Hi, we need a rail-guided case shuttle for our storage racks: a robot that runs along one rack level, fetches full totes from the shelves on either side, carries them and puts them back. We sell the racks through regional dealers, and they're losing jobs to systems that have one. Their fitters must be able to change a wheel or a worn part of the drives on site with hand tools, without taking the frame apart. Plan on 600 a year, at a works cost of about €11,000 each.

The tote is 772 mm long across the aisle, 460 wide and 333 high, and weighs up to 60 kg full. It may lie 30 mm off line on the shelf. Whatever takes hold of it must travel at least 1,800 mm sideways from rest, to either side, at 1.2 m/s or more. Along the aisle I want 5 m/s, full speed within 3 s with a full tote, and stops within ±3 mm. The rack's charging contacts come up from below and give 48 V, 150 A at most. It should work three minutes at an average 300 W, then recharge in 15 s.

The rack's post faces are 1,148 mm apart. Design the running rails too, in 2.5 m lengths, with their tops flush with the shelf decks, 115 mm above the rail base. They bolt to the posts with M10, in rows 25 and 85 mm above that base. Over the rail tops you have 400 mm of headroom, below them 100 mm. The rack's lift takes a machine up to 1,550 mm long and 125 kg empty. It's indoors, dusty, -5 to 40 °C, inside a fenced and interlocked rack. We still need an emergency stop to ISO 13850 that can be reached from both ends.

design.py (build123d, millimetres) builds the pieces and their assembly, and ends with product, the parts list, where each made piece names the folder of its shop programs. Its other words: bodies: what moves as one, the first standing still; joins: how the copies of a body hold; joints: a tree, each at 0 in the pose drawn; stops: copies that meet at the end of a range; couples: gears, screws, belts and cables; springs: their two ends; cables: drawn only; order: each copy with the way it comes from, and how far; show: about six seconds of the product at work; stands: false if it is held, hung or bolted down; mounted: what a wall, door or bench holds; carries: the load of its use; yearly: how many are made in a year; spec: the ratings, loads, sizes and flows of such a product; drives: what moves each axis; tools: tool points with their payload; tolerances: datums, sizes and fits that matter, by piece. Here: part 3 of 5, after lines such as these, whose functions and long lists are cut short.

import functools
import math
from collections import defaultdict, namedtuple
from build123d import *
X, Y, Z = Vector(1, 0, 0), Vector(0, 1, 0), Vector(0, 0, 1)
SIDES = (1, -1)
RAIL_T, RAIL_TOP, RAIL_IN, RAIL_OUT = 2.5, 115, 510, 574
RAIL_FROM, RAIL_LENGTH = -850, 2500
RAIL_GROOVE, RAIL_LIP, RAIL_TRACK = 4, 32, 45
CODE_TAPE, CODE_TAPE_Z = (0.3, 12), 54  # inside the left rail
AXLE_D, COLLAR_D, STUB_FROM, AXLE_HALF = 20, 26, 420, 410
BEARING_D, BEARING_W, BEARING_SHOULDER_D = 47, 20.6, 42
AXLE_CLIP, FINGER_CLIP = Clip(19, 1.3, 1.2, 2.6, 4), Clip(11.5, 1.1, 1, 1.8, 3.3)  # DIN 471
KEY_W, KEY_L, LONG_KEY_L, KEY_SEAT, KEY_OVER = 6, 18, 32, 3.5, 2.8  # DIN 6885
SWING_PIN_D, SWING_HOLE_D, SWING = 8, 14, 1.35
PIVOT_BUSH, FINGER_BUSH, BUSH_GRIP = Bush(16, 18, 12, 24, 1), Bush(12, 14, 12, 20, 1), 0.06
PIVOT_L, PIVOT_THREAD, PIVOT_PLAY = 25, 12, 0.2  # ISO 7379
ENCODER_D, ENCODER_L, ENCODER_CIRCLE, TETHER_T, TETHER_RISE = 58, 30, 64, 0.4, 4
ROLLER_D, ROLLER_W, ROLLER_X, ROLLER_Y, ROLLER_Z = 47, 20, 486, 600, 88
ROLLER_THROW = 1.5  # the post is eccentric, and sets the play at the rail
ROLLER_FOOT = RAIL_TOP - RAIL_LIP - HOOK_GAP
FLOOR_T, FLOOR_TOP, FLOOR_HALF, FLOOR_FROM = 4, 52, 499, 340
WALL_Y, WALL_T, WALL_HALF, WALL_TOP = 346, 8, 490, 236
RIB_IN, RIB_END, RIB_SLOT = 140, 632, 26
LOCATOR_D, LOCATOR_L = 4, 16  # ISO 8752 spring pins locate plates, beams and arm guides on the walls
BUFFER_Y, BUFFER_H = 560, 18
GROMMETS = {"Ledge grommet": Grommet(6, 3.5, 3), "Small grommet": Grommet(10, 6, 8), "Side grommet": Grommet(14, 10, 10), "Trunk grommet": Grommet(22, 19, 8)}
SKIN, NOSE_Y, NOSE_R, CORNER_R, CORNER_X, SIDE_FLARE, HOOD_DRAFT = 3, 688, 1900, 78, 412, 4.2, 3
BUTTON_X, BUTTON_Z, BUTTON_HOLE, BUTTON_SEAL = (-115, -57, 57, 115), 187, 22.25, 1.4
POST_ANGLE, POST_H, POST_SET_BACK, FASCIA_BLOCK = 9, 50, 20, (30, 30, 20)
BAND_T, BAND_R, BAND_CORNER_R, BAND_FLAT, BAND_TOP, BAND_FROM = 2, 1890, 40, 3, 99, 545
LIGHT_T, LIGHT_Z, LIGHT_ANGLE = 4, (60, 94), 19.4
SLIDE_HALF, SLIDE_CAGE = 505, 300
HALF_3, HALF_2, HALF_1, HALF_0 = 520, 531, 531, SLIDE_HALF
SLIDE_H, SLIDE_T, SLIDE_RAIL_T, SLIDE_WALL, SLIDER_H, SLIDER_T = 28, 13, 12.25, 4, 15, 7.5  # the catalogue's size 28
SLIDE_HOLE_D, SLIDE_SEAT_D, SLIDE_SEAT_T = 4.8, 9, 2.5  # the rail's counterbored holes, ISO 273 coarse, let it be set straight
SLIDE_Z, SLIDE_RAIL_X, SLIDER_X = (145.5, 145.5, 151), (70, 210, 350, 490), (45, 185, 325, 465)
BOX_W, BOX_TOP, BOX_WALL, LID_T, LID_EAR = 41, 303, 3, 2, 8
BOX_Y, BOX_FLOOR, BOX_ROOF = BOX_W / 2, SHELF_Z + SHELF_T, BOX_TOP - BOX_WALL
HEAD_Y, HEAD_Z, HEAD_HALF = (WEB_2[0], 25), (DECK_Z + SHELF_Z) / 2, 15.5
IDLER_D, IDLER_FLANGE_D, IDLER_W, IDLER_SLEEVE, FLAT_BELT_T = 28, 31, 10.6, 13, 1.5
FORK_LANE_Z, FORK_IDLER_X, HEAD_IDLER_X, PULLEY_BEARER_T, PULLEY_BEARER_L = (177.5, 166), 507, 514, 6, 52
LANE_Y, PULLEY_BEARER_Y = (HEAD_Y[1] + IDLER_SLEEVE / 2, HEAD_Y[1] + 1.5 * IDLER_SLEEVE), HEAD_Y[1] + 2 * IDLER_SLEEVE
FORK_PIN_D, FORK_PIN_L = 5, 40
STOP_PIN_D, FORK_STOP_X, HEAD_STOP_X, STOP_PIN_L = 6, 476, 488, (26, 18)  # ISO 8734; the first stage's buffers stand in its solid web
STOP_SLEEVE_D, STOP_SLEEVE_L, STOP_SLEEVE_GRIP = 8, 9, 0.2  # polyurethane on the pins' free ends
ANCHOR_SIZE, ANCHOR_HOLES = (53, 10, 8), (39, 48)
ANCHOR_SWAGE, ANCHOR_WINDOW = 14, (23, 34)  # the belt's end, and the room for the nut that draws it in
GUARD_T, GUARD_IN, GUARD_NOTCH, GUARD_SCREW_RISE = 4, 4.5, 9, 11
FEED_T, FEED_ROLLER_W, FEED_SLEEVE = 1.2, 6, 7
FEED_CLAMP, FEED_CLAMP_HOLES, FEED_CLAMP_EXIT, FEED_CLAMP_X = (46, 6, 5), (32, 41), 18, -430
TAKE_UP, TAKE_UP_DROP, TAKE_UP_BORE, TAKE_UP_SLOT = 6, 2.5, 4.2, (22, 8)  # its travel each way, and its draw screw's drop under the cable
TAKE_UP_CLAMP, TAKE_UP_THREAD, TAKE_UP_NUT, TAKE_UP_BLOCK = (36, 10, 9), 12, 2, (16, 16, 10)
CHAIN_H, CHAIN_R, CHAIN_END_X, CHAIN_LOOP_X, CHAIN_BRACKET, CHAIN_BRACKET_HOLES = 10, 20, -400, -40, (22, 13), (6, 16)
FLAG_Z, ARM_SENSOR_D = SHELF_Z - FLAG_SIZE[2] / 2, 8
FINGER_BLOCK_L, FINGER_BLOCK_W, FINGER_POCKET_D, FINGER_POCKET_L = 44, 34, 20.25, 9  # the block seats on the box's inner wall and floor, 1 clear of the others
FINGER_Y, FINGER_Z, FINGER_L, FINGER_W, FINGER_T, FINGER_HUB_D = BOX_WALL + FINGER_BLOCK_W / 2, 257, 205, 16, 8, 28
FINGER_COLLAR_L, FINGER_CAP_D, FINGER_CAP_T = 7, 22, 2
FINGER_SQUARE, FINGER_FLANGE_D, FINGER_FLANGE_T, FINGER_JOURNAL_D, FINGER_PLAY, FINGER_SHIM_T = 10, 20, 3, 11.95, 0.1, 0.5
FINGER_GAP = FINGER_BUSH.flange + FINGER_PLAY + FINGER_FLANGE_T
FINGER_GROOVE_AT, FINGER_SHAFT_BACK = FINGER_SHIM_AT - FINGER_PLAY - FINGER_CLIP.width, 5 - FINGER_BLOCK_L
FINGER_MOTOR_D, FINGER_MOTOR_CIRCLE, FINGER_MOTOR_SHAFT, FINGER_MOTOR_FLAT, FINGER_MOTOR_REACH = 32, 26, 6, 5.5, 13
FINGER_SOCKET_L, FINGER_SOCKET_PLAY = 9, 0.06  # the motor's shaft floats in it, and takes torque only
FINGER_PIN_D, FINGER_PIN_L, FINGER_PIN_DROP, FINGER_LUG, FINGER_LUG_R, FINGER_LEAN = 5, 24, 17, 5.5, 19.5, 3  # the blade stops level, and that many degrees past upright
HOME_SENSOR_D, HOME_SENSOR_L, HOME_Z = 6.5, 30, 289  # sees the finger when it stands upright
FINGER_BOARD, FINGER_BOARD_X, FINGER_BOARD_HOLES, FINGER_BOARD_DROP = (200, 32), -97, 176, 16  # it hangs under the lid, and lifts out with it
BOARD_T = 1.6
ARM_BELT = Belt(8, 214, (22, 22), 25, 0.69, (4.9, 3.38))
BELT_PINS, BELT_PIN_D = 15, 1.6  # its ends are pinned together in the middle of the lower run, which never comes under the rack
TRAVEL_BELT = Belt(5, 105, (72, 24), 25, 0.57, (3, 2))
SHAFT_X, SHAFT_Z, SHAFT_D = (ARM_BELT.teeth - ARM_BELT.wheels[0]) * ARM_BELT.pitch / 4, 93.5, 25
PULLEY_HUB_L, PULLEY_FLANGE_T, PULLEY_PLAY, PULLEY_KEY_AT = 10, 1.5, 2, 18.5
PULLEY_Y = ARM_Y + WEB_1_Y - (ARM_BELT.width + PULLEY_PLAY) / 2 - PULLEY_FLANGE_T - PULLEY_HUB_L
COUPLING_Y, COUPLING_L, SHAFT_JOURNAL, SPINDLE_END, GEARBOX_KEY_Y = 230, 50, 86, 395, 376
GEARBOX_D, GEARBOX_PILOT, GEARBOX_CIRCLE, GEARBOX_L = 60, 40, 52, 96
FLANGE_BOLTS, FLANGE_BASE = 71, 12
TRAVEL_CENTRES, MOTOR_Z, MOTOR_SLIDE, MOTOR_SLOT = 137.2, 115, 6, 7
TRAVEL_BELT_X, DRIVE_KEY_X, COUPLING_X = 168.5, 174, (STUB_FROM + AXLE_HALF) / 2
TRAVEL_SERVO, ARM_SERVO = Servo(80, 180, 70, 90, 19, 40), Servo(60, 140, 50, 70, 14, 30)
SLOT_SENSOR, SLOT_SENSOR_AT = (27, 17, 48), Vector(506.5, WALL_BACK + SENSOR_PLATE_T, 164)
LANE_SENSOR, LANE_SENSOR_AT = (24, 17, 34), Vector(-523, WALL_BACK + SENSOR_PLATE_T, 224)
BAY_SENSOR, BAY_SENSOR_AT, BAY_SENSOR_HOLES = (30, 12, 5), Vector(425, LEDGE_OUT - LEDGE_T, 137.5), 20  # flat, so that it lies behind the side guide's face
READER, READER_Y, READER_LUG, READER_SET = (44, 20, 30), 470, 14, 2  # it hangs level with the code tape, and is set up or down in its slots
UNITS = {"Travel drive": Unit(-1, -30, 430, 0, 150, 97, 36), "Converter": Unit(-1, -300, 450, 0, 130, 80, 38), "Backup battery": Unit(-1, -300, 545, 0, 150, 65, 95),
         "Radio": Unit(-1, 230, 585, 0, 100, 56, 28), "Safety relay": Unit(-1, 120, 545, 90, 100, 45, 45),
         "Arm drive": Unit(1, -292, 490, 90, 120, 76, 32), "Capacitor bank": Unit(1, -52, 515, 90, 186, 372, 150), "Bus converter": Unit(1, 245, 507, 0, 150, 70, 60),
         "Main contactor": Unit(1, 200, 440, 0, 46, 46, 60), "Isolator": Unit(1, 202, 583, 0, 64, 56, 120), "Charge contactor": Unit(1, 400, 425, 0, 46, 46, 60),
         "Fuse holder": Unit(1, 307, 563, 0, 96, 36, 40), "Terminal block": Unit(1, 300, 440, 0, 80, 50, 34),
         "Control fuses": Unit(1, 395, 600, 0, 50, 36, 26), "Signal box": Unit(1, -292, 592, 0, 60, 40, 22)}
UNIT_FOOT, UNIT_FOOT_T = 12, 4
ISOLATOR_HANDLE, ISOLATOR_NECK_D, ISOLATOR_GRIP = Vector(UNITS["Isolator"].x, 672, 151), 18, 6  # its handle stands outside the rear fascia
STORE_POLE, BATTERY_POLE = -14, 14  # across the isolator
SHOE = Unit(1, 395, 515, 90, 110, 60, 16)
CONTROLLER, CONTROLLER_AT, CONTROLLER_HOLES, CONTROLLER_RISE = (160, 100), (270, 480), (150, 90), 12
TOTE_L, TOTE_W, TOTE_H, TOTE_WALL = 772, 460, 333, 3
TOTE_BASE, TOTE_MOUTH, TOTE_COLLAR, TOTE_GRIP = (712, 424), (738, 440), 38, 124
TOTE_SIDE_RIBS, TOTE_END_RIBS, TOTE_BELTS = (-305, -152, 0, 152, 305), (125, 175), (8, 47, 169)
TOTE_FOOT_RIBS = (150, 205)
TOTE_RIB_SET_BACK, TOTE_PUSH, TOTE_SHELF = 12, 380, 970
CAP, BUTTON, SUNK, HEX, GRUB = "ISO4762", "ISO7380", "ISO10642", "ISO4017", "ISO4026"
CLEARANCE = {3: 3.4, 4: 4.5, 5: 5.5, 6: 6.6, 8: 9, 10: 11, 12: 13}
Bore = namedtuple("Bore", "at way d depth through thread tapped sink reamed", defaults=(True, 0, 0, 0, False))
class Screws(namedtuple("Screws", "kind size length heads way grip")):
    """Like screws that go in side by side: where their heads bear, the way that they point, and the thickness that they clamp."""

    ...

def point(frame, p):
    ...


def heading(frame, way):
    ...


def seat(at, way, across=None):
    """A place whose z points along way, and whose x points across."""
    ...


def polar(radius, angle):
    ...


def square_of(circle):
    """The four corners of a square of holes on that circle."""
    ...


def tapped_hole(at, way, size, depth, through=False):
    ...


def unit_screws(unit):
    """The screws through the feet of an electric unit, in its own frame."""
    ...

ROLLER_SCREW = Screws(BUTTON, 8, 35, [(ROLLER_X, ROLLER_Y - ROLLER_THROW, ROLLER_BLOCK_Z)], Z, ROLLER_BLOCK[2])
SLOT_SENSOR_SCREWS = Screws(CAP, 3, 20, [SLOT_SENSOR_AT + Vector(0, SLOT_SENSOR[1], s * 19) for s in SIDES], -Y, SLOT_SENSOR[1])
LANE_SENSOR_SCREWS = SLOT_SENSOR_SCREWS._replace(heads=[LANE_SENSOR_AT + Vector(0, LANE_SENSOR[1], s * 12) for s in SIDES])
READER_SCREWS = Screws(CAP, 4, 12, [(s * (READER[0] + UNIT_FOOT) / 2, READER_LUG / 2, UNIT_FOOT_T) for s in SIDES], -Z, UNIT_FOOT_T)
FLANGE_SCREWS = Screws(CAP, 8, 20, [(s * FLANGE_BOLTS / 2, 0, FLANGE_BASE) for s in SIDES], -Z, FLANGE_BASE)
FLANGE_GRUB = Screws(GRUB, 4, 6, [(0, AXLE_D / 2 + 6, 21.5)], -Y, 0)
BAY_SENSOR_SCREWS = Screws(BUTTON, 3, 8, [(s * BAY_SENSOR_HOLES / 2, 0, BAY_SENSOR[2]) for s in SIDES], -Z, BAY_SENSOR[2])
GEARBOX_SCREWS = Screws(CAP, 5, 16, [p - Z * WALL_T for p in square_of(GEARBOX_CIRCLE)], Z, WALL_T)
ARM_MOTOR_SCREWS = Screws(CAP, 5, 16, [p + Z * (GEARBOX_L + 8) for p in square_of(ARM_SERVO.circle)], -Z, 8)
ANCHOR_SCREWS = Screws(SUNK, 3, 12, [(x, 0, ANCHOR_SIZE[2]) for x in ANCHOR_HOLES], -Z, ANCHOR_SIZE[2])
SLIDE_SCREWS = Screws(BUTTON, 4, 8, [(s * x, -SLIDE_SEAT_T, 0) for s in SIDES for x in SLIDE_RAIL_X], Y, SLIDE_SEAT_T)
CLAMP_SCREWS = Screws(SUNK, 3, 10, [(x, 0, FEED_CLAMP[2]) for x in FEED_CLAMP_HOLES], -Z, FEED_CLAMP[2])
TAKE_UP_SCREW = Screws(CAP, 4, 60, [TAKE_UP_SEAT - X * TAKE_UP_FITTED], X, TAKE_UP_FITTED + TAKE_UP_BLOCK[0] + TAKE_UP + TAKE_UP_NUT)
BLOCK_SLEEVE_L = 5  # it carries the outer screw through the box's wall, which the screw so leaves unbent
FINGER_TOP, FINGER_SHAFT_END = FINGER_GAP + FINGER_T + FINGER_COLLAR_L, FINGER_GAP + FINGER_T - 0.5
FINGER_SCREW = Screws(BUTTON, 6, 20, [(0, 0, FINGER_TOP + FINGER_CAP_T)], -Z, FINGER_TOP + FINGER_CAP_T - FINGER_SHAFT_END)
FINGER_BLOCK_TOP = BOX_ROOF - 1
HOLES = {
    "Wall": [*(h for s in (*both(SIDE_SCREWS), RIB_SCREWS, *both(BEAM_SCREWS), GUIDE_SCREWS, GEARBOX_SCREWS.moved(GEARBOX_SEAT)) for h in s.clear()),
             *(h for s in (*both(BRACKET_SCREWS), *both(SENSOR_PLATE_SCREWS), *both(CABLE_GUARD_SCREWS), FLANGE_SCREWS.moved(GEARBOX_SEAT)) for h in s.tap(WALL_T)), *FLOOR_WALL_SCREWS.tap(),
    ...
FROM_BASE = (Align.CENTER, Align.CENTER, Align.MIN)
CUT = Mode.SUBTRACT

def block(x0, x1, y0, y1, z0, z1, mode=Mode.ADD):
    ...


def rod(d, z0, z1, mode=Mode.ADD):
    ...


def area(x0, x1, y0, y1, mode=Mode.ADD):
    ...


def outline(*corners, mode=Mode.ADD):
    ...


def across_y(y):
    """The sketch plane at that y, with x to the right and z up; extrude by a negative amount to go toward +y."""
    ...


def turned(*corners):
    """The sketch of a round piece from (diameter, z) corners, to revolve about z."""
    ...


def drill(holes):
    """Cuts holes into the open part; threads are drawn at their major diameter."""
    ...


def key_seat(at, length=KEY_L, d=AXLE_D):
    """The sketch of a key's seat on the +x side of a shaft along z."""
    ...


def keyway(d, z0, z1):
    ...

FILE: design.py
def guard(piece, inner, holes):
    with BuildPart() as cover:
        with BuildSketch(Plane.YZ.offset(HALF_2)) as plate:
            area(inner, PULLEY_BEARER_Y + PULLEY_BEARER_T + 0.5, HEAD_Z - HEAD_HALF, HEAD_Z + HEAD_HALF)
            with Locations(*[(sum(LANE_Y) / 2, HEAD_Z + s * HEAD_HALF) for s in SIDES]):
                Rectangle(2 * IDLER_SLEEVE, 2 * GUARD_NOTCH, mode=CUT)  # the belts and their anchors pass here
            fillet(plate.vertices(), 0.8)
        extrude(amount=GUARD_T)
        drill(HOLES[piece] * holes)
    return cover.part


def make_pulley_guard(holes=True):
    return guard("Pulley guard", GUARD_IN, holes)


def make_narrow_guard(holes=True):
    return guard("Narrow guard", HEAD_Y[0], holes)  # the energy chain runs out beside it


# ---------------------------------------------------------------- fingers; round pieces are built about z, from the arm's end
def finger_block_outline():
    with BuildSketch() as end:
        area(BOX_WALL, BOX_WALL + FINGER_BLOCK_W, BOX_FLOOR, FINGER_BLOCK_TOP)
        fillet(end.vertices(), 1.5)
    return end.sketch


def make_finger_block():
    with BuildPart() as housing:
        extrude(Plane.YZ.offset(HALF_3) * finger_block_outline(), amount=FINGER_BLOCK_L, dir=-X)
        drill(HOLES["Finger block"])
    return housing.part


FINGER_NECK_D = 13.5  # over the square's corners
FINGER_JOURNAL = [(FINGER_JOURNAL_D - 0.6, FINGER_SHAFT_BACK), (FINGER_JOURNAL_D, FINGER_SHAFT_BACK + 0.3), (FINGER_JOURNAL_D, FINGER_GROOVE_AT), (FINGER_CLIP.groove, FINGER_GROOVE_AT),
                  (FINGER_CLIP.groove, FINGER_GROOVE_AT + FINGER_CLIP.width), (FINGER_JOURNAL_D, FINGER_GROOVE_AT + FINGER_CLIP.width),
                  (FINGER_JOURNAL_D, FINGER_GAP - FINGER_FLANGE_T), (FINGER_FLANGE_D, FINGER_GAP - FINGER_FLANGE_T)]
FINGER_NECK = [(FINGER_FLANGE_D, FINGER_GAP), (FINGER_NECK_D, FINGER_GAP), (FINGER_NECK_D, FINGER_SHAFT_END - 0.5), (FINGER_NECK_D - 1, FINGER_SHAFT_END)]


def finger_socket():
    """The sketch of the hole that the gearmotor's flatted shaft drives."""
    with BuildSketch() as socket:
        Circle((FINGER_MOTOR_SHAFT + FINGER_SOCKET_PLAY) / 2)
        area(FINGER_MOTOR_FLAT - (FINGER_MOTOR_SHAFT - FINGER_SOCKET_PLAY) / 2, FINGER_MOTOR_SHAFT, -FINGER_MOTOR_SHAFT, FINGER_MOTOR_SHAFT, CUT)
    return socket.sketch


def make_finger_shaft():
    with BuildPart() as shaft:
        revolve(turned((0, FINGER_SHAFT_BACK), *FINGER_JOURNAL, *FINGER_NECK, (0, FINGER_SHAFT_END)), Axis.Z)
        with BuildSketch(Plane.XY.offset(FINGER_GAP)):
            Circle(FINGER_FLANGE_D / 2)
            Rectangle(FINGER_SQUARE, FINGER_SQUARE, mode=CUT)
        extrude(amount=FINGER_T, mode=CUT)
        drill(HOLES["Finger shaft"])
        extrude(Pos(0, 0, FINGER_SHAFT_BACK) * finger_socket(), amount=FINGER_SOCKET_L, dir=Z, mode=CUT)
    return shaft.part


def make_finger():
    off = FINGER_PIN_D / 2
    with BuildPart() as finger:
        with BuildSketch(Plane.XY.offset(FINGER_GAP)) as blade:
            area(off, off + FINGER_LUG, 0, FINGER_LUG_R)  # meets the pin when the blade is level
            with Locations(Rot(0, 0, FINGER_LEAN) * Pos(-FINGER_LUG_R / 2, -off - FINGER_LUG / 2)):
                Rectangle(FINGER_LUG_R, FINGER_LUG)  # and this when it leans past upright
            Circle(FINGER_LUG_R, mode=Mode.INTERSECT)
            Circle(FINGER_HUB_D / 2)
            area(0, FINGER_L, -FINGER_W / 2, FINGER_W / 2)
            fillet(blade.vertices().filter_by(lambda v: v.X > FINGER_HUB_D or v.X > 0 and abs(v.Y + FINGER_W / 2) < 0.01), 4)
            RectangleRounded(FINGER_SQUARE + 0.2, FINGER_SQUARE + 0.2, 0.5, mode=CUT)
        extrude(amount=FINGER_T)
    return finger.part


def make_finger_collar():
    with BuildPart() as collar:
        rod(FINGER_HUB_D, 0, FINGER_COLLAR_L)
        chamfer(collar.edges().sort_by(Axis.Z)[-1], 1)
        rod(CLEARANCE[FINGER_SCREW.size], 0, FINGER_COLLAR_L, CUT)
    return collar.part


def make_finger_cap():
    with BuildPart() as cap:
        rod(FINGER_CAP_D, 0, FINGER_CAP_T)
        chamfer(cap.edges().sort_by(Axis.Z)[-1], 0.5)
        rod(CLEARANCE[FINGER_SCREW.size], 0, FINGER_CAP_T, CUT)
    return cap.part


# ---------------------------------------------------------------- circuit boards
BOARD_CORNER_R, BOARD_HOLE_D = 3, 3.2
CONTROLLER_MOUNTS = [(sx * CONTROLLER_HOLES[0] / 2, sy * CONTROLLER_HOLES[1] / 2) for sx in SIDES for sy in SIDES]
FINGER_BOARD_MOUNTS = [(s * FINGER_BOARD_HOLES / 2, 0) for s in SIDES]


def bare_board(size, mounts):
    with BuildPart() as board:
        with BuildSketch():
            RectangleRounded(*size, BOARD_CORNER_R)
            with Locations(*mounts):
                Circle(BOARD_HOLE_D / 2, mode=CUT)
        extrude(amount=BOARD_T)
    return board.part


def make_controller_board():
    return bare_board(CONTROLLER, CONTROLLER_MOUNTS)


def make_finger_board():
    return bare_board(FINGER_BOARD, FINGER_BOARD_MOUNTS)


# ---------------------------------------------------------------- bought pieces, to their catalogue sizes
HEADS = {CAP: {3: (5.5, 3), 4: (7, 4), 5: (8.5, 5), 6: (10, 6), 8: (13, 8), 12: (18, 12)},
         BUTTON: {3: (5.7, 1.65), 4: (7.6, 2.2), 5: (9.5, 2.75), 6: (10.5, 3.3), 8: (14, 4.4)}, SUNK: {3: (6.72, 1.86), 4: (8.96, 2.48)}, HEX: {10: (16, 6.4)}}
SOCKET = {3: 2, 4: 2.5, 5: 3, 6: 4, 8: 5, 12: 8}


def hexagon(flats, z0, z1, mode=Mode.ADD):
    add(Pos(0, 0, z0) * Solid.extrude(Face(Wire.make_polygon([polar(flats / math.sqrt(3), 60 * k) for k in range(6)])), Z * (z1 - z0)), mode=mode)


@functools.cache
def make_screw(kind, size, length):
    wide, high = HEADS.get(kind, {}).get(size, (size, 0))
    head = {CAP: [(size, 0), (wide, 0), (wide, 0.9 * high), (0.9 * wide, high), (0, high)],
            BUTTON: [(size, 0), (wide, 0), (wide, 0.15 * high), (0.85 * wide, 0.55 * high), (0.5 * wide, high), (0, high)],
            SUNK: [(size, -high), (wide, 0), (0, 0)]}.get(kind, [(size, 0), (0, 0)])
    top = high if kind in (CAP, BUTTON) else 0
    with BuildPart() as screw:
        revolve(turned((0, -length), (0.8 * size, -length), (size, 0.1 * size - length), *head), Axis.Z)
        if kind == HEX:
            hexagon(wide, 0, high)
        else:
            hexagon(SOCKET[size] * {CAP: 1.25, GRUB: 0.8}.get(kind, 1), top - 0.45 * size, top, CUT)
    return screw.part


def ring(outside, bore, z0, z1):
    with BuildPart() as piece:
        rod(outside, z0, z1)
        rod(bore, z0, z1, CUT)
    return piece.part


def nut(flats, bore, z0, z1):
    with BuildPart() as piece:
        hexagon(flats, z0, z1)
        rod(bore, z0, z1, CUT)
    return piece.part


def revolved(*corners):
    with BuildPart() as piece:
        revolve(turned(*corners), Axis.Z)
    return piece.part


def pin(d, length):
    return revolved((0, 0), (0.8 * d, 0), (d, 0.1 * d), (d, length - 0.1 * d), (0.8 * d, length), (0, length))


def inner_race(bore, d, z0, z1):
    return [(bore, z1), (bore, z0), (d, z0), *ball_band(d, z0, z1, 0), (d, z1)]


def ball_band(d, z0, z1, play):
    middle, half = (z0 + z1) / 2, min((z1 - z0) / 5, 4) + play
    return [(d + 2 * play, middle - half), (d + 3 + 2 * play, middle - half), (d + 3 + 2 * play, middle + half), (d + 2 * play, middle + half)]


def outer_race(d, z0, z1):
    """The corners of the bore that runs on inner_race, from its top down."""
    return [(d + 0.2, z1), *ball_band(d, z0, z1, 0.1)[::-1], (d + 0.2, z0)]


def make_rail_nut():
    return nut(16, 10, 0, 8.4)


def make_wheel_washer():
    return ring(24, 8.4, 0, 2)


def make_motor_washer():
    return ring(12, 6.4, 0, 1.6)


def make_sleeve():
    return ring(8, 5.3, 0, IDLER_SLEEVE)


def make_short_sleeve():
    return ring(8, 5.3, 0, BLOCK_SLEEVE_L)


def make_finger_shim():
    return ring(18, FINGER_BUSH.bore, 0, FINGER_SHIM_T)


def make_key(length):
    with BuildPart() as key:
        with BuildSketch():
            SlotOverall(length, KEY_W)
        extrude(amount=KEY_W)
        chamfer(key.faces().filter_by(Axis.Z).edges(), 0.3)
    return key.part


def make_circlip(size):
    radius, lug = size.groove / 2, size.lug
    with BuildPart() as clip:
        with BuildSketch():
            area(-1.45 * lug, 1.45 * lug, -radius - lug, -radius / 2)
            Circle(radius + lug, mode=Mode.INTERSECT)
            with Locations((0, size.rim / 5)):
                Circle(radius + 0.8 * size.rim)
            Circle(radius, mode=CUT)
            area(-0.35 * lug, 0.35 * lug, -2 * radius, 0, CUT)
            with Locations(*[polar(radius + lug / 2, s * math.degrees(0.85 * lug / (radius + lug / 2)) - 90) for s in SIDES]):
                Circle(lug / 4, mode=CUT)
        extrude(amount=size.t)
    return clip.part


def make_wheel_bearing_ring():
    return revolved((AXLE_D + 1.6, BEARING_W), (AXLE_D, BEARING_W - 0.8), *inner_race(AXLE_D, 28.6, 0, BEARING_W)[1:])


def make_wheel_bearing():
    return revolved((39, 0.3), (39, 0), (BEARING_D, 0), (BEARING_D, BEARING_W), (39, BEARING_W), (39, BEARING_W - 0.3), *outer_race(28.6, 0.3, BEARING_W - 0.3))


def flanged(bush):
    bore, outside, end = bush.bore + 0.04, bush.d + BUSH_GRIP, bush.flange - bush.length
    return revolved((bore, bush.flange), (bush.flange_d, bush.flange), (bush.flange_d, 0), (outside, 0), (outside, end), (bore, end))


def make_finger_bush():
    return flanged(FINGER_BUSH)


def make_pivot_bush():
    return flanged(PIVOT_BUSH)


def make_pivot_screw():
    shoulder = PIVOT_BUSH.bore - 0.02
    with BuildPart() as screw:
        revolve(turned((0, -18), (PIVOT_THREAD, -18), (PIVOT_THREAD, -4), (9.6, -4), (9.6, 0), (shoulder, 0), (shoulder, PIVOT_L), (24, PIVOT_L), (24, PIVOT_L + 10), (0, PIVOT_L + 10)), Axis.Z)
        hexagon(8, PIVOT_L + 4, PIVOT_L + 10, CUT)
    return screw.part


def make_pivot_nut():
    return nut(18, PIVOT_THREAD, 0, 6)


def make_motor_nut():
    with BuildPart() as lock_nut:
        add(nut(10, 6, 0, 5.2))
        add(ring(9, 6, 5.2, 7))
    return lock_nut.part


def make_swing_pin():
    return pin(SWING_PIN_D, 30)


def make_fork_pin():
    return pin(FORK_PIN_D, FORK_PIN_L)


def spring_pin(d, length, wall, taper, slot):
    with BuildPart() as tube:
        rod(d, -length, 0)
        chamfer(tube.edges().filter_by(GeomType.CIRCLE), taper, wall / 2)
        rod(d - 2 * wall, -length, 0, CUT)
        block(-slot / 2, slot / 2, -d, 0, -length, 0, CUT)
    return tube.part


def make_locating_pin():
    return spring_pin(LOCATOR_D, LOCATOR_L, 0.8, 0.75, 0.48)


def make_finger_pin():
    return spring_pin(FINGER_PIN_D, FINGER_PIN_L, 1, 1, 0.6)


def make_fork_buffer():
    return pin(STOP_PIN_D, STOP_PIN_L[0])


def make_web_buffer():
    return pin(STOP_PIN_D, STOP_PIN_L[1])


def make_buffer_sleeve():
    return ring(STOP_SLEEVE_D, STOP_PIN_D - STOP_SLEEVE_GRIP, 0, STOP_SLEEVE_L)


def make_grommet(name):
    hole, bore, length = GROMMETS[name]
    return ring(hole + 0.4, bore, 0, length)


def make_hood_buffer():
    return revolved((0, -10), (5, -10), (5, 0), (14, 0), (13, BUFFER_H - 4), (8, BUFFER_H), (0, BUFFER_H))


def standoff(flats, size, length, stud):
    with BuildPart() as post:
        hexagon(flats, 0, length)
        if stud:
            rod(size, -stud, 0)
        rod(size, length - 3 * size if stud else 0, length, CUT)
    return post.part


def make_fascia_post():
    return standoff(7, 4, POST_H, 6)


def make_controller_post():
    return standoff(5.5, 3, CONTROLLER_RISE, 6)


def make_board_spacer():
    return standoff(5.5, 3, FINGER_BOARD_DROP, 0)


ROLLER_FROM = ROLLER_Z - ROLLER_FOOT


def make_roller_stud():
    with BuildPart() as stud:
        revolve(turned(*inner_race(0, 16, ROLLER_FROM - 1, ROLLER_FROM + ROLLER_W + 1)), Axis.Z)
        hexagon(19, 0, ROLLER_FROM - 1)
        drill([Bore(-Y * ROLLER_THROW, Z, ROLLER_SCREW.size, 16)])
    return stud.part


def make_guide_roller():
    z0, z1 = ROLLER_FROM, ROLLER_FROM + ROLLER_W
    return revolved((ROLLER_D - 3, z0), (ROLLER_D, z0 + 1.5), (ROLLER_D, z1 - 1.5), (ROLLER_D - 3, z1), *outer_race(16, z0, z1))


def idler_sleeve(length):
    return revolved(*inner_race(5, 8, -length / 2, length / 2))


def idler(width, sleeve):
    half = width / 2
    rim = [(IDLER_FLANGE_D, half), (IDLER_FLANGE_D, half - 0.4), (IDLER_D, half - 0.4)]
    return revolved(*[(d, -z) for d, z in rim], *rim[::-1], (8.2, half), *ball_band(8, -sleeve / 2, sleeve / 2, 0.1)[::-1], (8.2, -half))


def make_belt_pulley():
    return idler(IDLER_W, IDLER_SLEEVE)


def make_belt_pulley_sleeve():
    return idler_sleeve(IDLER_SLEEVE)


def make_cable_roller():
    return idler(FEED_ROLLER_W, FEED_SLEEVE)


def make_cable_roller_sleeve():
    return idler_sleeve(FEED_SLEEVE)


def make_slide_rail():
    with BuildPart() as rail:
        with BuildSketch(Plane.YZ):
            area(-SLIDE_RAIL_T, 0, -SLIDE_H / 2, SLIDE_H / 2)
            area(-SLIDE_RAIL_T, -SLIDE_WALL, SLIDE_WALL - SLIDE_H / 2, SLIDE_H / 2 - SLIDE_WALL, CUT)
            ball_rows(0.02, CUT)
        extrude(amount=SLIDE_HALF, both=True)
        drill([Bore(Vector(p), way, d, depth) for p in SLIDE_SCREWS.heads for way, d, depth in ((Y, SLIDE_HOLE_D, SLIDE_SEAT_T), (-Y, SLIDE_SEAT_D, SLIDE_WALL - SLIDE_SEAT_T))])
    return rail.part


def ball_rows(play, mode=Mode.ADD):
    with Locations((SLIDER_T / 2 - SLIDE_T, 0)):
        Rectangle(2.5 + 2 * play, SLIDE_H - SLIDE_WALL - 1 + 2 * play, mode=mode)


SLIDER_THREADS = [tapped_hole((s * x, -SLIDE_T, 0), Y, 4, SLIDER_T, True) for s in SIDES for x in SLIDER_X]


def make_slider():
    with BuildPart() as slider:
        with BuildSketch(Plane.YZ):
            area(-SLIDE_T, SLIDER_T - SLIDE_T, -SLIDER_H / 2, SLIDER_H / 2)
            ball_rows(0)
        extrude(amount=SLIDE_HALF, both=True)
        drill([*SLIDER_THREADS, *(Bore(Vector(x, -SLIDE_T, z), Y, 9.5, SLIDER_T) for x, _, z in SLIDE_SCREWS.heads)])  # the rail's screws go in through the wide holes
    return slider.part


def cable_way():
    """The way of the flat cable through a clamp, cut into the open part."""
    block(0, FEED_CLAMP_EXIT + 2, -2.6, 2.6, 1.6, 3.2, CUT)  # a sprung wedge grips the cable here
    block(FEED_CLAMP_EXIT - 5, FEED_CLAMP_EXIT + 2, -2.6, 2.6, 0, 3.2, CUT)


def make_feed_clamp():
    length, wide, high = FEED_CLAMP
    with BuildPart() as clamp:
        block(0, length, -wide / 2, wide / 2, 0, high)
        cable_way()
        drill(CLAMP_SCREWS.clear())
    return clamp.part


TAKE_UP_THREADS = [tapped_hole((TAKE_UP_CLAMP[0], TAKE_UP_DROP, TAKE_UP_BLOCK[2] / 2), -X, TAKE_UP_SCREW.size, TAKE_UP_THREAD)]


def make_take_up_nut():
    return nut(7, TAKE_UP_SCREW.size, 0, TAKE_UP_NUT)


def make_take_up_clamp():
    length, wide, high = TAKE_UP_CLAMP
    with BuildPart() as clamp:
        block(0, length, -FEED_CLAMP[1] / 2, wide - FEED_CLAMP[1] / 2, 0.3, high)  # it slides just clear of the guide, which keeps it from turning
        cable_way()
        drill(TAKE_UP_THREADS)
    return clamp.part


CHAIN_THREADS = [tapped_hole((x, 0, 0), Z, 3, 6, True) for x in CHAIN_BRACKET_HOLES]


def make_chain_bracket():
    length, wide = CHAIN_BRACKET
    with BuildPart() as bracket:
        block(0, length, -CHAIN_H / 2, CHAIN_H / 2, 0, wide)
        block(0, length, -3, 3, 6, wide - 1, CUT)  # the cable's way
        drill(CHAIN_THREADS)
    return bracket.part


def make_belt_anchor():
    length, wide, high = ANCHOR_SIZE
    with BuildPart() as anchor:
        block(0, length, -wide / 2, wide / 2, 0, high)
        block(0, ANCHOR_SWAGE, -4.6, 4.6, 1.4, 1.6 + FLAT_BELT_T, CUT)  # the belt's end is swaged in here
        block(*ANCHOR_WINDOW, -3.6, 3.6, 0, high, CUT)
        with Locations(seat((ANCHOR_WINDOW[0], 0, high / 2), X)):
            Cylinder(1.5, 8, align=FROM_BASE)  # its draw stud
            Cylinder(3, 4, align=FROM_BASE)  # and the self-locking capstan nut
        drill(ANCHOR_SCREWS.clear())
    return anchor.part


def coupling(outside, length, bores):
    with BuildPart() as clamp:
        rod(outside, -length / 2, length / 2)
        chamfer(clamp.edges().filter_by(GeomType.CIRCLE), 1)
        for s, bore in zip(SIDES, bores):
            rod(bore, 0, s * length / 2, CUT)
        block(0, outside, -0.75, 0.75, -length, length, CUT)
        with Locations(*[seat((outside / 3, 5, k * length / 4), Y) for k in (-1.5, -0.5, 0.5, 1.5)]):
            Cylinder(4.5, outside, align=FROM_BASE, mode=CUT)
            Cylinder(4, 5, align=FROM_BASE)  # the heads of its clamp screws
    return clamp.part


def make_axle_coupling():
    with BuildPart() as flexible:
        add(coupling(42, 60, (AXLE_D, AXLE_D)))
        add(ring(44, 36, -2, 2), mode=CUT)  # its pack of spring discs lies between the two hubs
    return flexible.part


def make_shaft_coupling():
    return coupling(45, COUPLING_L, (AXLE_D, SHAFT_D))


def make_flange_bearing():
    with BuildPart() as housing:
        with BuildSketch():
            outline((-FLANGE_BOLTS / 2 - 5, 8), (-14, 23.6), (14, 23.6), (FLANGE_BOLTS / 2 + 5, 8), (FLANGE_BOLTS / 2 + 5, -8), (14, -23.6), (-14, -23.6), (-FLANGE_BOLTS / 2 - 5, -8))
            Circle(27.5)
            with Locations((FLANGE_BOLTS / 2, 0), (-FLANGE_BOLTS / 2, 0)):
                Circle(9.5)
        extrude(amount=FLANGE_BASE)
        rod(50, 0, 18)
        revolve(turned((0, 0), (0, 18), *outer_race(28, 2, 18), (28.2, 0)), Axis.Z, mode=CUT)
        drill(FLANGE_SCREWS.clear())
    return housing.part


def make_flange_bearing_ring():
    with BuildPart() as race:
        revolve(turned((AXLE_D, 25), (AXLE_D, 2), (28, 2), *ball_band(28, 2, 18, 0), (28, 25)), Axis.Z)
        drill([Bore(Vector(FLANGE_GRUB.heads[0]), -Y, FLANGE_GRUB.size, 8)])
    return race.part


def pitch_radius(belt, wheel):
    return belt.wheels[wheel] * belt.pitch / (2 * math.pi)


def belt_run(belt, centres):
    """The slant of a belt's straight runs, and their length."""
    slant = math.asin((pitch_radius(belt, 0) - pitch_radius(belt, 1)) / centres)
    return slant, centres * math.cos(slant)


def belt_point(belt, centres, s, h):
    """The point s along the loop, clockwise from the top of the first pulley, and h outside the pitch line."""
    r1, r2, (slant, run) = pitch_radius(belt, 0), pitch_radius(belt, 1), belt_run(belt, centres)
    wrap = r2 * (math.pi - 2 * slant)
    if s < run:
        return (r1 + h) * math.sin(slant) + s * math.cos(slant), (r1 + h) * math.cos(slant) - s * math.sin(slant)
    if s < run + wrap:
        angle = math.pi / 2 - slant - (s - run) / r2
        return centres + (r2 + h) * math.cos(angle), (r2 + h) * math.sin(angle)
    s -= run + wrap
    if s < run:
        return centres + (r2 + h) * math.sin(slant) - s * math.cos(slant), -(r2 + h) * math.cos(slant) - s * math.sin(slant)
    angle = slant - math.pi / 2 - (s - run) / r1
    return (r1 + h) * math.cos(angle), (r1 + h) * math.sin(angle)


def round_teeth(teeth):
    """A closed wire through round teeth, each given by its first root, its tip and its second root."""
    return Wire([edge for tooth, after in zip(teeth, teeth[1:] + teeth[:1]) for edge in (Edge.make_three_point_arc(*tooth), Edge.make_line(tooth[2], after[0]))])


def toothed_belt(belt, centres, toothed_back):
    wide, high = belt.tooth
    at = lambda k, u, h: Vector(*belt_point(belt, centres, (k * belt.pitch + u) % (belt.teeth * belt.pitch), h), -belt.width / 2)
    teeth = lambda s: round_teeth([(at(k, -wide / 2, s * belt.land), at(k, 0, s * (belt.land + high)), at(k, wide / 2, s * belt.land)) for k in range(belt.teeth)])
    slant, run = belt_run(belt, centres)
    wrap = pitch_radius(belt, 1) * (math.pi - 2 * slant)
    bends = ((run, run + wrap), (2 * run + wrap, belt.pitch * belt.teeth))
    back = teeth(1) if toothed_back else round_teeth([[at(0, s, 1.2) for s in (a, (a + b) / 2, b)] for a, b in bends])
    with BuildPart() as band:
        extrude(Face(back, [teeth(-1)]), amount=belt.width, dir=Z, clean=False)
    return band.part


def make_arm_belt():
    with BuildPart() as belt:
        add(toothed_belt(ARM_BELT, 2 * SHAFT_X, True))
        with Locations((SHAFT_X, ARM_BELT.land + ARM_BELT.tooth[1] / 2 - pitch_radius(ARM_BELT, 0))):
            with GridLocations(ARM_BELT.pitch, 0, BELT_PINS, 1):
                Cylinder(BELT_PIN_D / 2, ARM_BELT.width + 0.6)  # the pins of its joint, through the inner teeth
    return belt.part


def make_travel_belt():
    return toothed_belt(TRAVEL_BELT, TRAVEL_CENTRES, False)


def pulley_face(belt):
    """Where the teeth of a pulley begin and end, from the end of its hub."""
    return PULLEY_HUB_L + PULLEY_FLANGE_T, PULLEY_HUB_L + PULLEY_FLANGE_T + belt.width + PULLEY_PLAY


def toothed_wheel(belt, wheel, flanged):
    pitch_r, teeth, (z0, z1) = pitch_radius(belt, wheel), belt.wheels[wheel], pulley_face(belt)
    wide, deep = belt.tooth[0] + 0.3, belt.tooth[1] + 0.15
    at = lambda k, u, depth: polar(pitch_r - belt.land - depth, 360 * k / teeth + math.degrees(u / pitch_r)) + Z * z0
    with BuildPart() as blank:
        rim = round_teeth([(at(k, -wide / 2, 0), at(k, 0, deep), at(k, wide / 2, 0)) for k in range(teeth)])
        extrude(Face(rim), amount=z1 - z0, dir=Z)
        for z in (z0 - PULLEY_FLANGE_T, z1) * flanged:
            rod(2 * pitch_r + 4, z, z + PULLEY_FLANGE_T)
    return blank.part


def pulley_grub(bore):
    return Screws(GRUB, 5, 6, [(0, bore / 2 + 6, PULLEY_HUB_L / 2)], -Y, 0)


def pulley(belt, wheel, flanged, hub, bore):
    z0, z1 = pulley_face(belt)
    with BuildPart() as wheel_:
        add(toothed_wheel(belt, wheel, flanged))
        rod(hub, 0, z0)
        if not flanged:
            for a, b in ((z0, z0 + 10), (z1 - 10, z1)):
                add(ring(2 * pitch_radius(belt, wheel) - 16, hub, a, b), mode=CUT)
        revolve(turned((0, 0), (bore + 1, 0), (bore, 0.5), (bore, z1 + PULLEY_FLANGE_T), (0, z1 + PULLEY_FLANGE_T)), Axis.Z, mode=CUT)
        keyway(bore, 0, z1 + PULLEY_FLANGE_T)
        drill([Bore(Vector(0, hub / 2, PULLEY_HUB_L / 2), -Y, 5, hub / 2)])
    return wheel_.part


PULLEY_HUBS = {"Arm pulley": (36, AXLE_D), "Axle pulley": (38, AXLE_D), "Motor pulley": (32, TRAVEL_SERVO.shaft)}


def make_arm_pulley():
    return pulley(ARM_BELT, 0, True, *PULLEY_HUBS["Arm pulley"])


def make_axle_pulley():
    return pulley(TRAVEL_BELT, 0, False, *PULLEY_HUBS["Axle pulley"])


def make_motor_pulley():
    return pulley(TRAVEL_BELT, 1, True, *PULLEY_HUBS["Motor pulley"])


TAIL_SPAN = (PULLEY_HUB_L, pulley_face(ARM_BELT)[1] + PULLEY_FLANGE_T)


def make_tail_pulley():
    with BuildPart() as wheel:
        add(toothed_wheel(ARM_BELT, 1, True))
        revolve(turned((0, TAIL_SPAN[0]), (0, TAIL_SPAN[1]), *outer_race(24, *TAIL_SPAN)), Axis.Z, mode=CUT)
    return wheel.part

def make_tail_pulley_sleeve():
    z0, z1 = TAIL_SPAN[0] - 2, WALL_Y - PULLEY_Y
    return revolved((12.2, z1), (12.2, z0), (24, z0), *ball_band(24, *TAIL_SPAN, 0), (24, z1 - 6), (32, z1 - 6), (32, z1))


def servo_case(servo, hole):
    half, corners = servo.flange / 2, square_of(servo.circle)
    with BuildPart() as case:
        with BuildSketch() as section:
            Rectangle(servo.flange, servo.flange)
            chamfer(section.vertices(), 3)
        extrude(amount=-8)
        with BuildSketch(Plane.XY.offset(-8)) as section:
            Rectangle(servo.flange, servo.flange)
            chamfer(section.vertices(), 2 * (half - corners[0].X) + 8)
        extrude(amount=38 - servo.length)
        rod(servo.flange - 4, -servo.length, 30 - servo.length)  # the cap over brake and encoder
        rod(servo.pilot, 0, 3)
        for z in (20 - servo.length, 60 - servo.length):
            block(-10, 10, half - 4, half + 14, z - 12, z + 12)  # sockets for power and for the encoder
        rod(servo.shaft + 0.4, -20.2, 3, CUT)
        rod(servo.shaft + 8.4, -14.2, -5.8, CUT)
        drill([Bore(p, -Z, hole, 8) for p in corners])
    return case.part


def servo_rotor(servo):
    return revolved((0, -20), (servo.shaft, -20), (servo.shaft, -14), (servo.shaft + 8, -14), (servo.shaft + 8, -6), (servo.shaft, -6),
                    (servo.shaft, servo.reach - 1), (servo.shaft - 2, servo.reach), (0, servo.reach))


MOTOR_PULLEY_AT = TRAVEL_BELT_X - RIB_IN - sum(pulley_face(TRAVEL_BELT)) / 2
MOTOR_KEY_AT = 27


def make_travel_motor():
    return servo_case(TRAVEL_SERVO, 6.6)


def make_travel_motor_rotor():
    with BuildPart() as rotor:
        add(servo_rotor(TRAVEL_SERVO))
        extrude(key_seat(MOTOR_KEY_AT, d=TRAVEL_SERVO.shaft), amount=KEY_W, mode=CUT)
    return rotor.part


def make_arm_motor():
    return servo_case(ARM_SERVO, 5.5)


def make_arm_motor_rotor():
    return servo_rotor(ARM_SERVO)


GEARBOX_OUTPUT = [(32, -3), (32, 44), (46, 44), (46, 54)]
GEARBOX_INPUT = [(10, 54.5), (10, 60), (28, 60), (28, 70), (34, 70), (34, 78), (28, 78), (28, 91)]


def make_gearbox():
    with BuildPart() as housing:
        with BuildSketch(Plane.XY.offset(GEARBOX_L)) as flange:
            Rectangle(GEARBOX_D, GEARBOX_D)
            chamfer(flange.vertices(), 3)
        extrude(amount=-32)
        rod(GEARBOX_D, 0, GEARBOX_L)
        rod(GEARBOX_PILOT, -3, 0)
        revolve(turned((0, -3), (32.2, -3), (32.2, 43.9), (46.2, 43.9), (46.2, 54.1), (28.2, 54.1), (28.2, 69.9), (34.2, 69.9), (34.2, 78.1), (28.2, 78.1),
                       (28.2, GEARBOX_L - 3.5), (ARM_SERVO.pilot + 0.05, GEARBOX_L - 3.5), (ARM_SERVO.pilot + 0.05, GEARBOX_L), (0, GEARBOX_L)), Axis.Z, mode=CUT)
        drill(GEARBOX_SCREWS.tap() + ARM_MOTOR_SCREWS.tap())
    return housing.part


def make_gearbox_output():
    with BuildPart() as output:
        revolve(turned((AXLE_D, -3), *GEARBOX_OUTPUT, (0, 54), (0, 43), (AXLE_D, 43)), Axis.Z)
        keyway(AXLE_D, -3, 43)
    return output.part


def make_gearbox_input():
    with BuildPart() as pinion:
        revolve(turned((0, 54.5), *GEARBOX_INPUT, (ARM_SERVO.shaft, 91), (ARM_SERVO.shaft, 64), (0, 64)), Axis.Z)
        block(0, 20, -0.75, 0.75, 79, 91, CUT)  # the slit of its clamp hub
    return pinion.part


FINGER_MOTOR_L = 92


def make_finger_motor():
    with BuildPart() as motor:
        revolve(turned((0, -FINGER_MOTOR_L), (28, -FINGER_MOTOR_L), (28, -78), (31, -78), (31, -36), (FINGER_MOTOR_D, -36), (FINGER_MOTOR_D, 0), (20, 0), (20, 2),
                       (6.2, 2), (6.2, -3.9), (10.2, -3.9), (10.2, -7.1), (0, -7.1)), Axis.Z)
        drill([Bore(p, -Z, 3, 6) for p in square_of(FINGER_MOTOR_CIRCLE)])
    return motor.part


def make_finger_motor_shaft():
    with BuildPart() as shaft:
        revolve(turned((0, -7), (10, -7), (10, -4), (FINGER_MOTOR_SHAFT, -4), (FINGER_MOTOR_SHAFT, FINGER_MOTOR_REACH), (0, FINGER_MOTOR_REACH)), Axis.Z)
        block(FINGER_MOTOR_FLAT - FINGER_MOTOR_SHAFT / 2, 4, -4, 4, 3, FINGER_MOTOR_REACH, CUT)
    return shaft.part


def barrel_sensor(d):
    return revolved((0, -HOME_SENSOR_L), (d, -HOME_SENSOR_L), (d, 0), (0, 0))


def make_home_sensor():
    return barrel_sensor(HOME_SENSOR_D)


def make_arm_home_sensor():
    return barrel_sensor(ARM_SENSOR_D)


def make_encoder():
    with BuildPart() as case:
        revolve(turned((ENCODER_D, 0), (ENCODER_D, ENCODER_L), *outer_race(28, 0, ENCODER_L)), Axis.Z)
    return case.part


def make_encoder_tether():
    knee, foot = ENCODER_D / 2 - 3, ENCODER_L + TETHER_RISE
    with BuildPart() as tether:
        add(ring(2 * knee, 40, ENCODER_L, ENCODER_L + TETHER_T))
        for s in SIDES:
            block(-4, 4, s * (knee - 2), s * (knee + TETHER_T), ENCODER_L, ENCODER_L + TETHER_T)
            block(-4, 4, s * knee, s * (knee + TETHER_T), ENCODER_L, foot)
            block(-4, 4, s * knee, s * (ENCODER_CIRCLE / 2 + 3), foot - TETHER_T, foot)
        drill([Bore(Vector(0, s * ENCODER_CIRCLE / 2, foot), -Z, CLEARANCE[3], TETHER_T) for s in SIDES])
    return tether.part


def make_encoder_hub():
    with BuildPart() as hub:
        revolve(turned((AXLE_D, -9), (36, -9), (36, -1), (28, -1), *ball_band(28, 0, ENCODER_L, 0), (28, ENCODER_L - 1), (AXLE_D, ENCODER_L - 1)), Axis.Z)
        block(0, 20, -0.75, 0.75, -9, -1, CUT)  # the slit of its clamp ring
    return hub.part


def eye(size, screws, at):
    """An optical sensor that stands on y = 0 and looks along +x."""
    deep, wide, high = size
    with BuildPart() as sensor:
        block(-deep / 2, deep / 2, 0, wide, -high / 2, high / 2)
        chamfer(sensor.edges().filter_by(Axis.X), 1.5)
        block(deep / 2 - 1, deep / 2, 3, wide - 3, 6 - high / 2, high / 2 - 6, CUT)  # its window
        drill(screws.moved(Pos(-at)).clear())
    return sensor.part


def make_slot_sensor():
    return eye(SLOT_SENSOR, SLOT_SENSOR_SCREWS, SLOT_SENSOR_AT)


def make_lane_sensor():
    return eye(LANE_SENSOR, LANE_SENSOR_SCREWS, LANE_SENSOR_AT)


def make_bay_sensor():
    length, wide, high = BAY_SENSOR
    with BuildPart() as sensor:
        block(-length / 2, length / 2, -wide / 2, wide / 2, 0, high)
        chamfer(sensor.edges().filter_by(Axis.Z), 2)
        drill([*BAY_SENSOR_SCREWS.clear(), Bore(Z * high, -Z, 6, 1)])
    return sensor.part


def make_code_tape():
    thick, high = CODE_TAPE
    face = RAIL_GROOVE + RAIL_T - RAIL_OUT
    with BuildPart() as tape:
        block(face, face + thick, RAIL_FROM, RAIL_FROM + RAIL_LENGTH, CODE_TAPE_Z - high / 2, CODE_TAPE_Z + high / 2)
    return tape.part


def make_light_strip():
    with BuildPart() as strip:
        with BuildSketch(Plane.YZ):
            area(BAND_R - BAND_T - LIGHT_T, BAND_R - BAND_T - 0.05, *LIGHT_Z)
        revolve(axis=Axis.Z, revolution_arc=LIGHT_ANGLE)
    return strip.part


def make_push_button():
    with BuildPart() as button:
        revolve(turned((0, -30), (20, -30), (20, -16), (22, -16), (22, BUTTON_SEAL), (25, BUTTON_SEAL), (25, 2.7), (23.4, 3.5), (17.6, 3.5), (17.6, 2.5), (17, 2.5), (17, 3.8), (0, 3.8)), Axis.Z)
        for x in (-5.5, 0, 5.5):
            block(x - 0.25, x + 0.25, -1.4, 1.4, -37, -30)
    return button.part


def make_push_button_seal():
    return ring(25, 22, 0, BUTTON_SEAL)


def make_push_button_nut():
    return nut(25, 22, -SKIN - 3.06, -SKIN - 0.06)


def make_stop_button():
    return revolved((0, -20), (22, -20), (22, 0), (38, 0), (38, 3), (35, 5), (20, 5), (20, 8), (0, 8))


def make_stop_button_head():
    return revolved((0, 8), (27, 8), (33, 13), (33, 18.5), (30, 20.5), (0, 21))


def make_stop_button_nut():
    return ring(29, 22, -SKIN - 6, -SKIN)


def make_stop_button_contacts():
    with BuildPart() as contacts:
        block(-15, 15, -19, 19, -22, -13)
        for s in SIDES:
            block(s * 0.5, s * 10.5, -19, 19, -47, -22)
        rod(22, -20, -13, CUT)
    return contacts.part


def make_antenna():
    return revolved((0, -16), (12, -16), (12, 0), (26, 0), (26, 14), (23, 17), (0, 17))


def make_antenna_nut():
    return nut(17, 12, -SKIN - 4, -SKIN)


def cased(unit, sockets=2, fins=0, posts=0):
    """An electric unit on two feet, with sockets or terminal posts on top."""
    half, side = unit.length / 2, unit.width / 2
    with BuildPart() as case:
        block(-half, half, -side, side, 0, unit.height)
        chamfer(case.edges().filter_by(Axis.Z), 2)
        block(-half - UNIT_FOOT, half + UNIT_FOOT, -side, side, 0, UNIT_FOOT_T)
        if fins:
            with Locations((0, 0, unit.height)):
                with GridLocations(0, (unit.width - 10) / fins, 1, fins):
                    Box(unit.length - 50, 5, 16, mode=CUT)
        for s in SIDES[:sockets]:
            block(s * (half - 6), s * (half - 18), 6 - side, side - 6, unit.height, unit.height + 6)
        for s in SIDES[:posts]:
            with Locations((s * half / 2, 0, unit.height)):
                Cylinder(5, 10, align=FROM_BASE)
        drill(unit_screws(unit).clear())
    return case.part


def make_travel_drive():
    return cased(UNITS["Travel drive"], fins=9)


def make_arm_drive():
    return cased(UNITS["Arm drive"], fins=7)


def make_converter():
    return cased(UNITS["Converter"], fins=7)


def make_radio():
    return cased(UNITS["Radio"])


def make_backup_battery():
    return cased(UNITS["Backup battery"], 0, posts=2)


def make_contactor():
    return cased(UNITS["Main contactor"], 0, posts=2)


def make_bus_converter():
    return cased(UNITS["Bus converter"], fins=6)


def make_safety_relay():
    return cased(UNITS["Safety relay"])


def make_code_reader():
    """It stands on z = 0 and looks along z."""
    length, high, deep = READER
    with BuildPart() as reader:
        block(-length / 2, length / 2, -high / 2, high / 2, 0, deep)
        chamfer(reader.edges().filter_by(Axis.Z), 2)
        with BuildSketch():
            area(-length / 2 - UNIT_FOOT, length / 2 + UNIT_FOOT, 0, READER_LUG)
            with Locations(*[head[:2] for head in READER_SCREWS.heads]):
                SlotCenterToCenter(2 * READER_SET, CLEARANCE[READER_SCREWS.size], rotation=90, mode=CUT)
        extrude(amount=UNIT_FOOT_T)
        block(-16, 16, -6, 6, deep - 1, deep, CUT)  # its window
        block(-6, 6, high / 2, high / 2 + 6, deep / 2 - 6, deep / 2 + 6)  # its socket
    return reader.part


def make_isolator():
    unit = UNITS["Isolator"]
    with BuildPart() as switch:
        add(cased(unit, 0))
        with Locations(*[(s * unit.length / 4, pole, unit.height) for s in SIDES for pole in (STORE_POLE, BATTERY_POLE)]):
            Cylinder(5, 10, align=FROM_BASE)
        with Locations(seat((0, 0, ISOLATOR_HANDLE.Z - FLOOR_TOP), Y)):
            Cylinder(ISOLATOR_NECK_D / 2, ISOLATOR_HANDLE.Y + ISOLATOR_GRIP - unit.y, align=FROM_BASE)  # the sleeve of its extension shaft
    return switch.part


def make_isolator_handle():
    with BuildPart() as handle:
        rod(28, 0, 9)
        with BuildSketch(Plane.XY.offset(5)):
            SlotOverall(52, 10)
        extrude(amount=11)
        rod(ISOLATOR_NECK_D, 0, ISOLATOR_GRIP, CUT)
        drill([Bore(Vector(18, -5, 10.5), Y, 6.5, 10)])  # the eye for a padlock, which opens only when it is off
    return handle.part


def make_fuse_holder():
    return cased(UNITS["Fuse holder"], 0, posts=2)


def make_terminal_block():
    return cased(UNITS["Terminal block"])


def make_control_fuses():
    return cased(UNITS["Control fuses"])


def make_signal_box():
    return cased(UNITS["Signal box"])


def make_charging_shoe():
    with BuildPart() as shoe:
        add(cased(SHOE, 0))
        for y in (-6, 24):
            with BuildSketch(across_y(y)):
                outline((-54, SHOE.height), (54, SHOE.height), (34, SHOE.height + 4), (-34, SHOE.height + 4))
            extrude(amount=18)  # its two copper faces, ramped for the sprung brushes of the rack's charger
    return shoe.part


BANK_POSTS = (50, 156)


def make_capacitor_bank():
    unit = UNITS["Capacitor bank"]
    with BuildPart() as bank:
        add(cased(unit._replace(height=12), 0))
        with Locations((0, 0, 12)):
            with GridLocations(unit.length / 3, unit.width / 6, 3, 6):
                Cylinder(30, unit.height - 12, align=FROM_BASE)  # eighteen cells in series
        block(-unit.length / 2, unit.length / 2, -unit.width / 2, unit.width / 2, unit.height - 10, unit.height)
        with Locations(*[(s * BANK_POSTS[0], -BANK_POSTS[1], unit.height) for s in SIDES]):
            Cylinder(5, 10, align=FROM_BASE)
    return bank.part


def make_tote():
    half_l, half_w, collar = TOTE_L / 2, TOTE_W / 2, TOTE_H - TOTE_COLLAR

    def tub(inset, floor_z):
        with BuildPart() as solid:
            for z, (length, width) in ((floor_z, TOTE_BASE), (TOTE_H, TOTE_MOUTH)):
                with BuildSketch(Plane.XY.offset(z)):
                    RectangleRounded(length - 2 * inset, width - 2 * inset, 9 - inset)
            loft(ruled=True)
        return solid.part

    with BuildPart() as ribs:
        block(0, half_l, 0, half_w, TOTE_H - 4, TOTE_H)
        block(0, half_l - 8, 0, half_w - 3, collar, collar + TOTE_WALL)
        block(TOTE_SIDE_RIBS[-1], half_l - 8, 0, half_w - 3, collar + 18, collar + 18 + TOTE_WALL)
        block(0, half_l, 0, TOTE_GRIP / 2, collar - 2, TOTE_H)  # the grip
        block(0, half_l - 4, TOTE_GRIP / 2 - 6, TOTE_GRIP / 2, 0, TOTE_H)
        block(0, half_l - 4, 0, TOTE_GRIP / 2, 0, 8)
        for x in TOTE_SIDE_RIBS[2:]:
            block(max(x - 2, 0), x + 2, 0, half_w - 4, 8, TOTE_H)
        for y in TOTE_END_RIBS:
            block(0, half_l - TOTE_RIB_SET_BACK, y - 2, y + 2, 8, TOTE_H)
        for y in TOTE_FOOT_RIBS:
            block(0, half_l - TOTE_RIB_SET_BACK, y - 1.5, y + 1.5, *TOTE_BELTS[:2])
        for z in TOTE_BELTS:
            block(0 if z < 10 else TOTE_SIDE_RIBS[-1], half_l - 10, TOTE_GRIP / 2, half_w - 4, z, z + TOTE_WALL)
        with BuildSketch(across_y(half_w - 16)):
            outline((0, collar - 14), (half_l - 19, collar - 14), (half_l - 8, collar), (half_l - 5, TOTE_H), (0, TOTE_H))
        extrude(amount=TOTE_WALL)
        with BuildSketch(Plane.YZ.offset(half_l - 30)):
            outline((0, collar - 14), (half_w - 11, collar - 14), (half_w - 3, collar), (half_w - 2, TOTE_H), (0, TOTE_H))
        extrude(amount=TOTE_WALL)
        mirror(about=Plane.XZ)
        mirror(about=Plane.YZ)
        add(tub(0, 0))
        add(tub(TOTE_WALL, 4), mode=CUT)
    return ribs.part


# ---------------------------------------------------------------- where each copy goes, and in which order
PLACES, BODIES, JOINS, JOINTS, COUPLES, STOPS, DRIVES, SPRINGS, SCREWS = defaultdict(list), defaultdict(list), [], [], [], [], [], [], {}


def xyz(v):
    return [round(c, 4) for c in Vector(v)]


def located(piece, pins):
    JOINS.extend([copy, piece, "press"] for copy in pins)
    return pins


class Bench:
    """A run of assembly steps on one body. Places and ways are given in its frame."""

    def __init__(self, body, frame=Location(), steps=None):
        self.body, self.frame, self.steps = body, frame, [] if steps is None else steps

    def on(self, body=None, frame=Location()):
        """The same run of steps, for another body or in another frame."""
        return Bench(body or self.body, self.frame * frame, self.steps)

    def aside(self, body=None, frame=Location()):
        """A run of its own, for a group that is built first."""
        return Bench(body or self.body, self.frame * frame)

    def copy(self, name, place=Location(), body=None):
        PLACES[name].append(self.frame * place)
        BODIES[body or self.body].append(f"{name}-{len(PLACES[name])}")
        return BODIES[body or self.body][-1]

    def step(self, copies, way=None, travel=60, path=None, **how):
        if way is not None:
            how = {"from": xyz(heading(self.frame, way)), "travel": travel}
        if path:
            how = {"path": [xyz(heading(self.frame, move)) for move in path]}
        self.steps.append({"put": copies, **how})
        return copies

    def put(self, name, place=Location(), way=None, travel=60, join=None, **how):
        copy = self.step([self.copy(name, place)], way, travel, **how)[0]
        if join:
            JOINS.append([copy, *join])
        return copy

    def unit(self, parts, place, way=None, travel=60, **how):
        """A bought unit: its parts, each with its body, go in together."""
        return self.step([self.copy(name, place, body) for name, body in parts], way, travel, **how)

    def grommet(self, name, plate, at, way, **how):
        """Pushes a grommet into the hole whose mouth lies at that point, along that way."""
        return self.put(name, seat(at, way), join=(plate, "press"), **how or {"way": -way, "travel": 20})

    def pins(self, plate, places, y, way):
        """Drives spring pins into a wall, along that way, until they are flush with its face at y."""
        return located(plate, self.step([self.copy("Locating pin", seat((x, y, z), -way, X)) for x, z in places], -way, 30))

    def screw(self, *sets):
        for screws in sets:
            SCREWS[screws.name] = screws
            self.step([self.copy(screws.name, seat(p, -screws.way, Y if screws.kind == HEX else None)) for p in screws.heads], -screws.way, screws.length + 3)

    def fit(self, name, group, way=None, travel=60, **how):
        self.steps.append({"group": name, "steps": group.steps})
        self.step(["@" + name], way, travel, **how)

    def joint(self, name, kind, on, at, axis, **more):
        """The joint that moves the body of that name."""
        JOINTS.append({"name": name, "type": kind, "on": on, "moves": name, "at": xyz(point(self.frame, at)), "axis": xyz(heading(self.frame, axis)), **more})


END_NAME, SIDE_NAME = {1: "rear", -1: "front"}, {1: "right", -1: "left"}
NAMED = {}  # copies that later steps refer to
FINGERS_UP = {"rear left finger": 0, "front right finger": 0, "rear right finger": 90, "front left finger": 90}
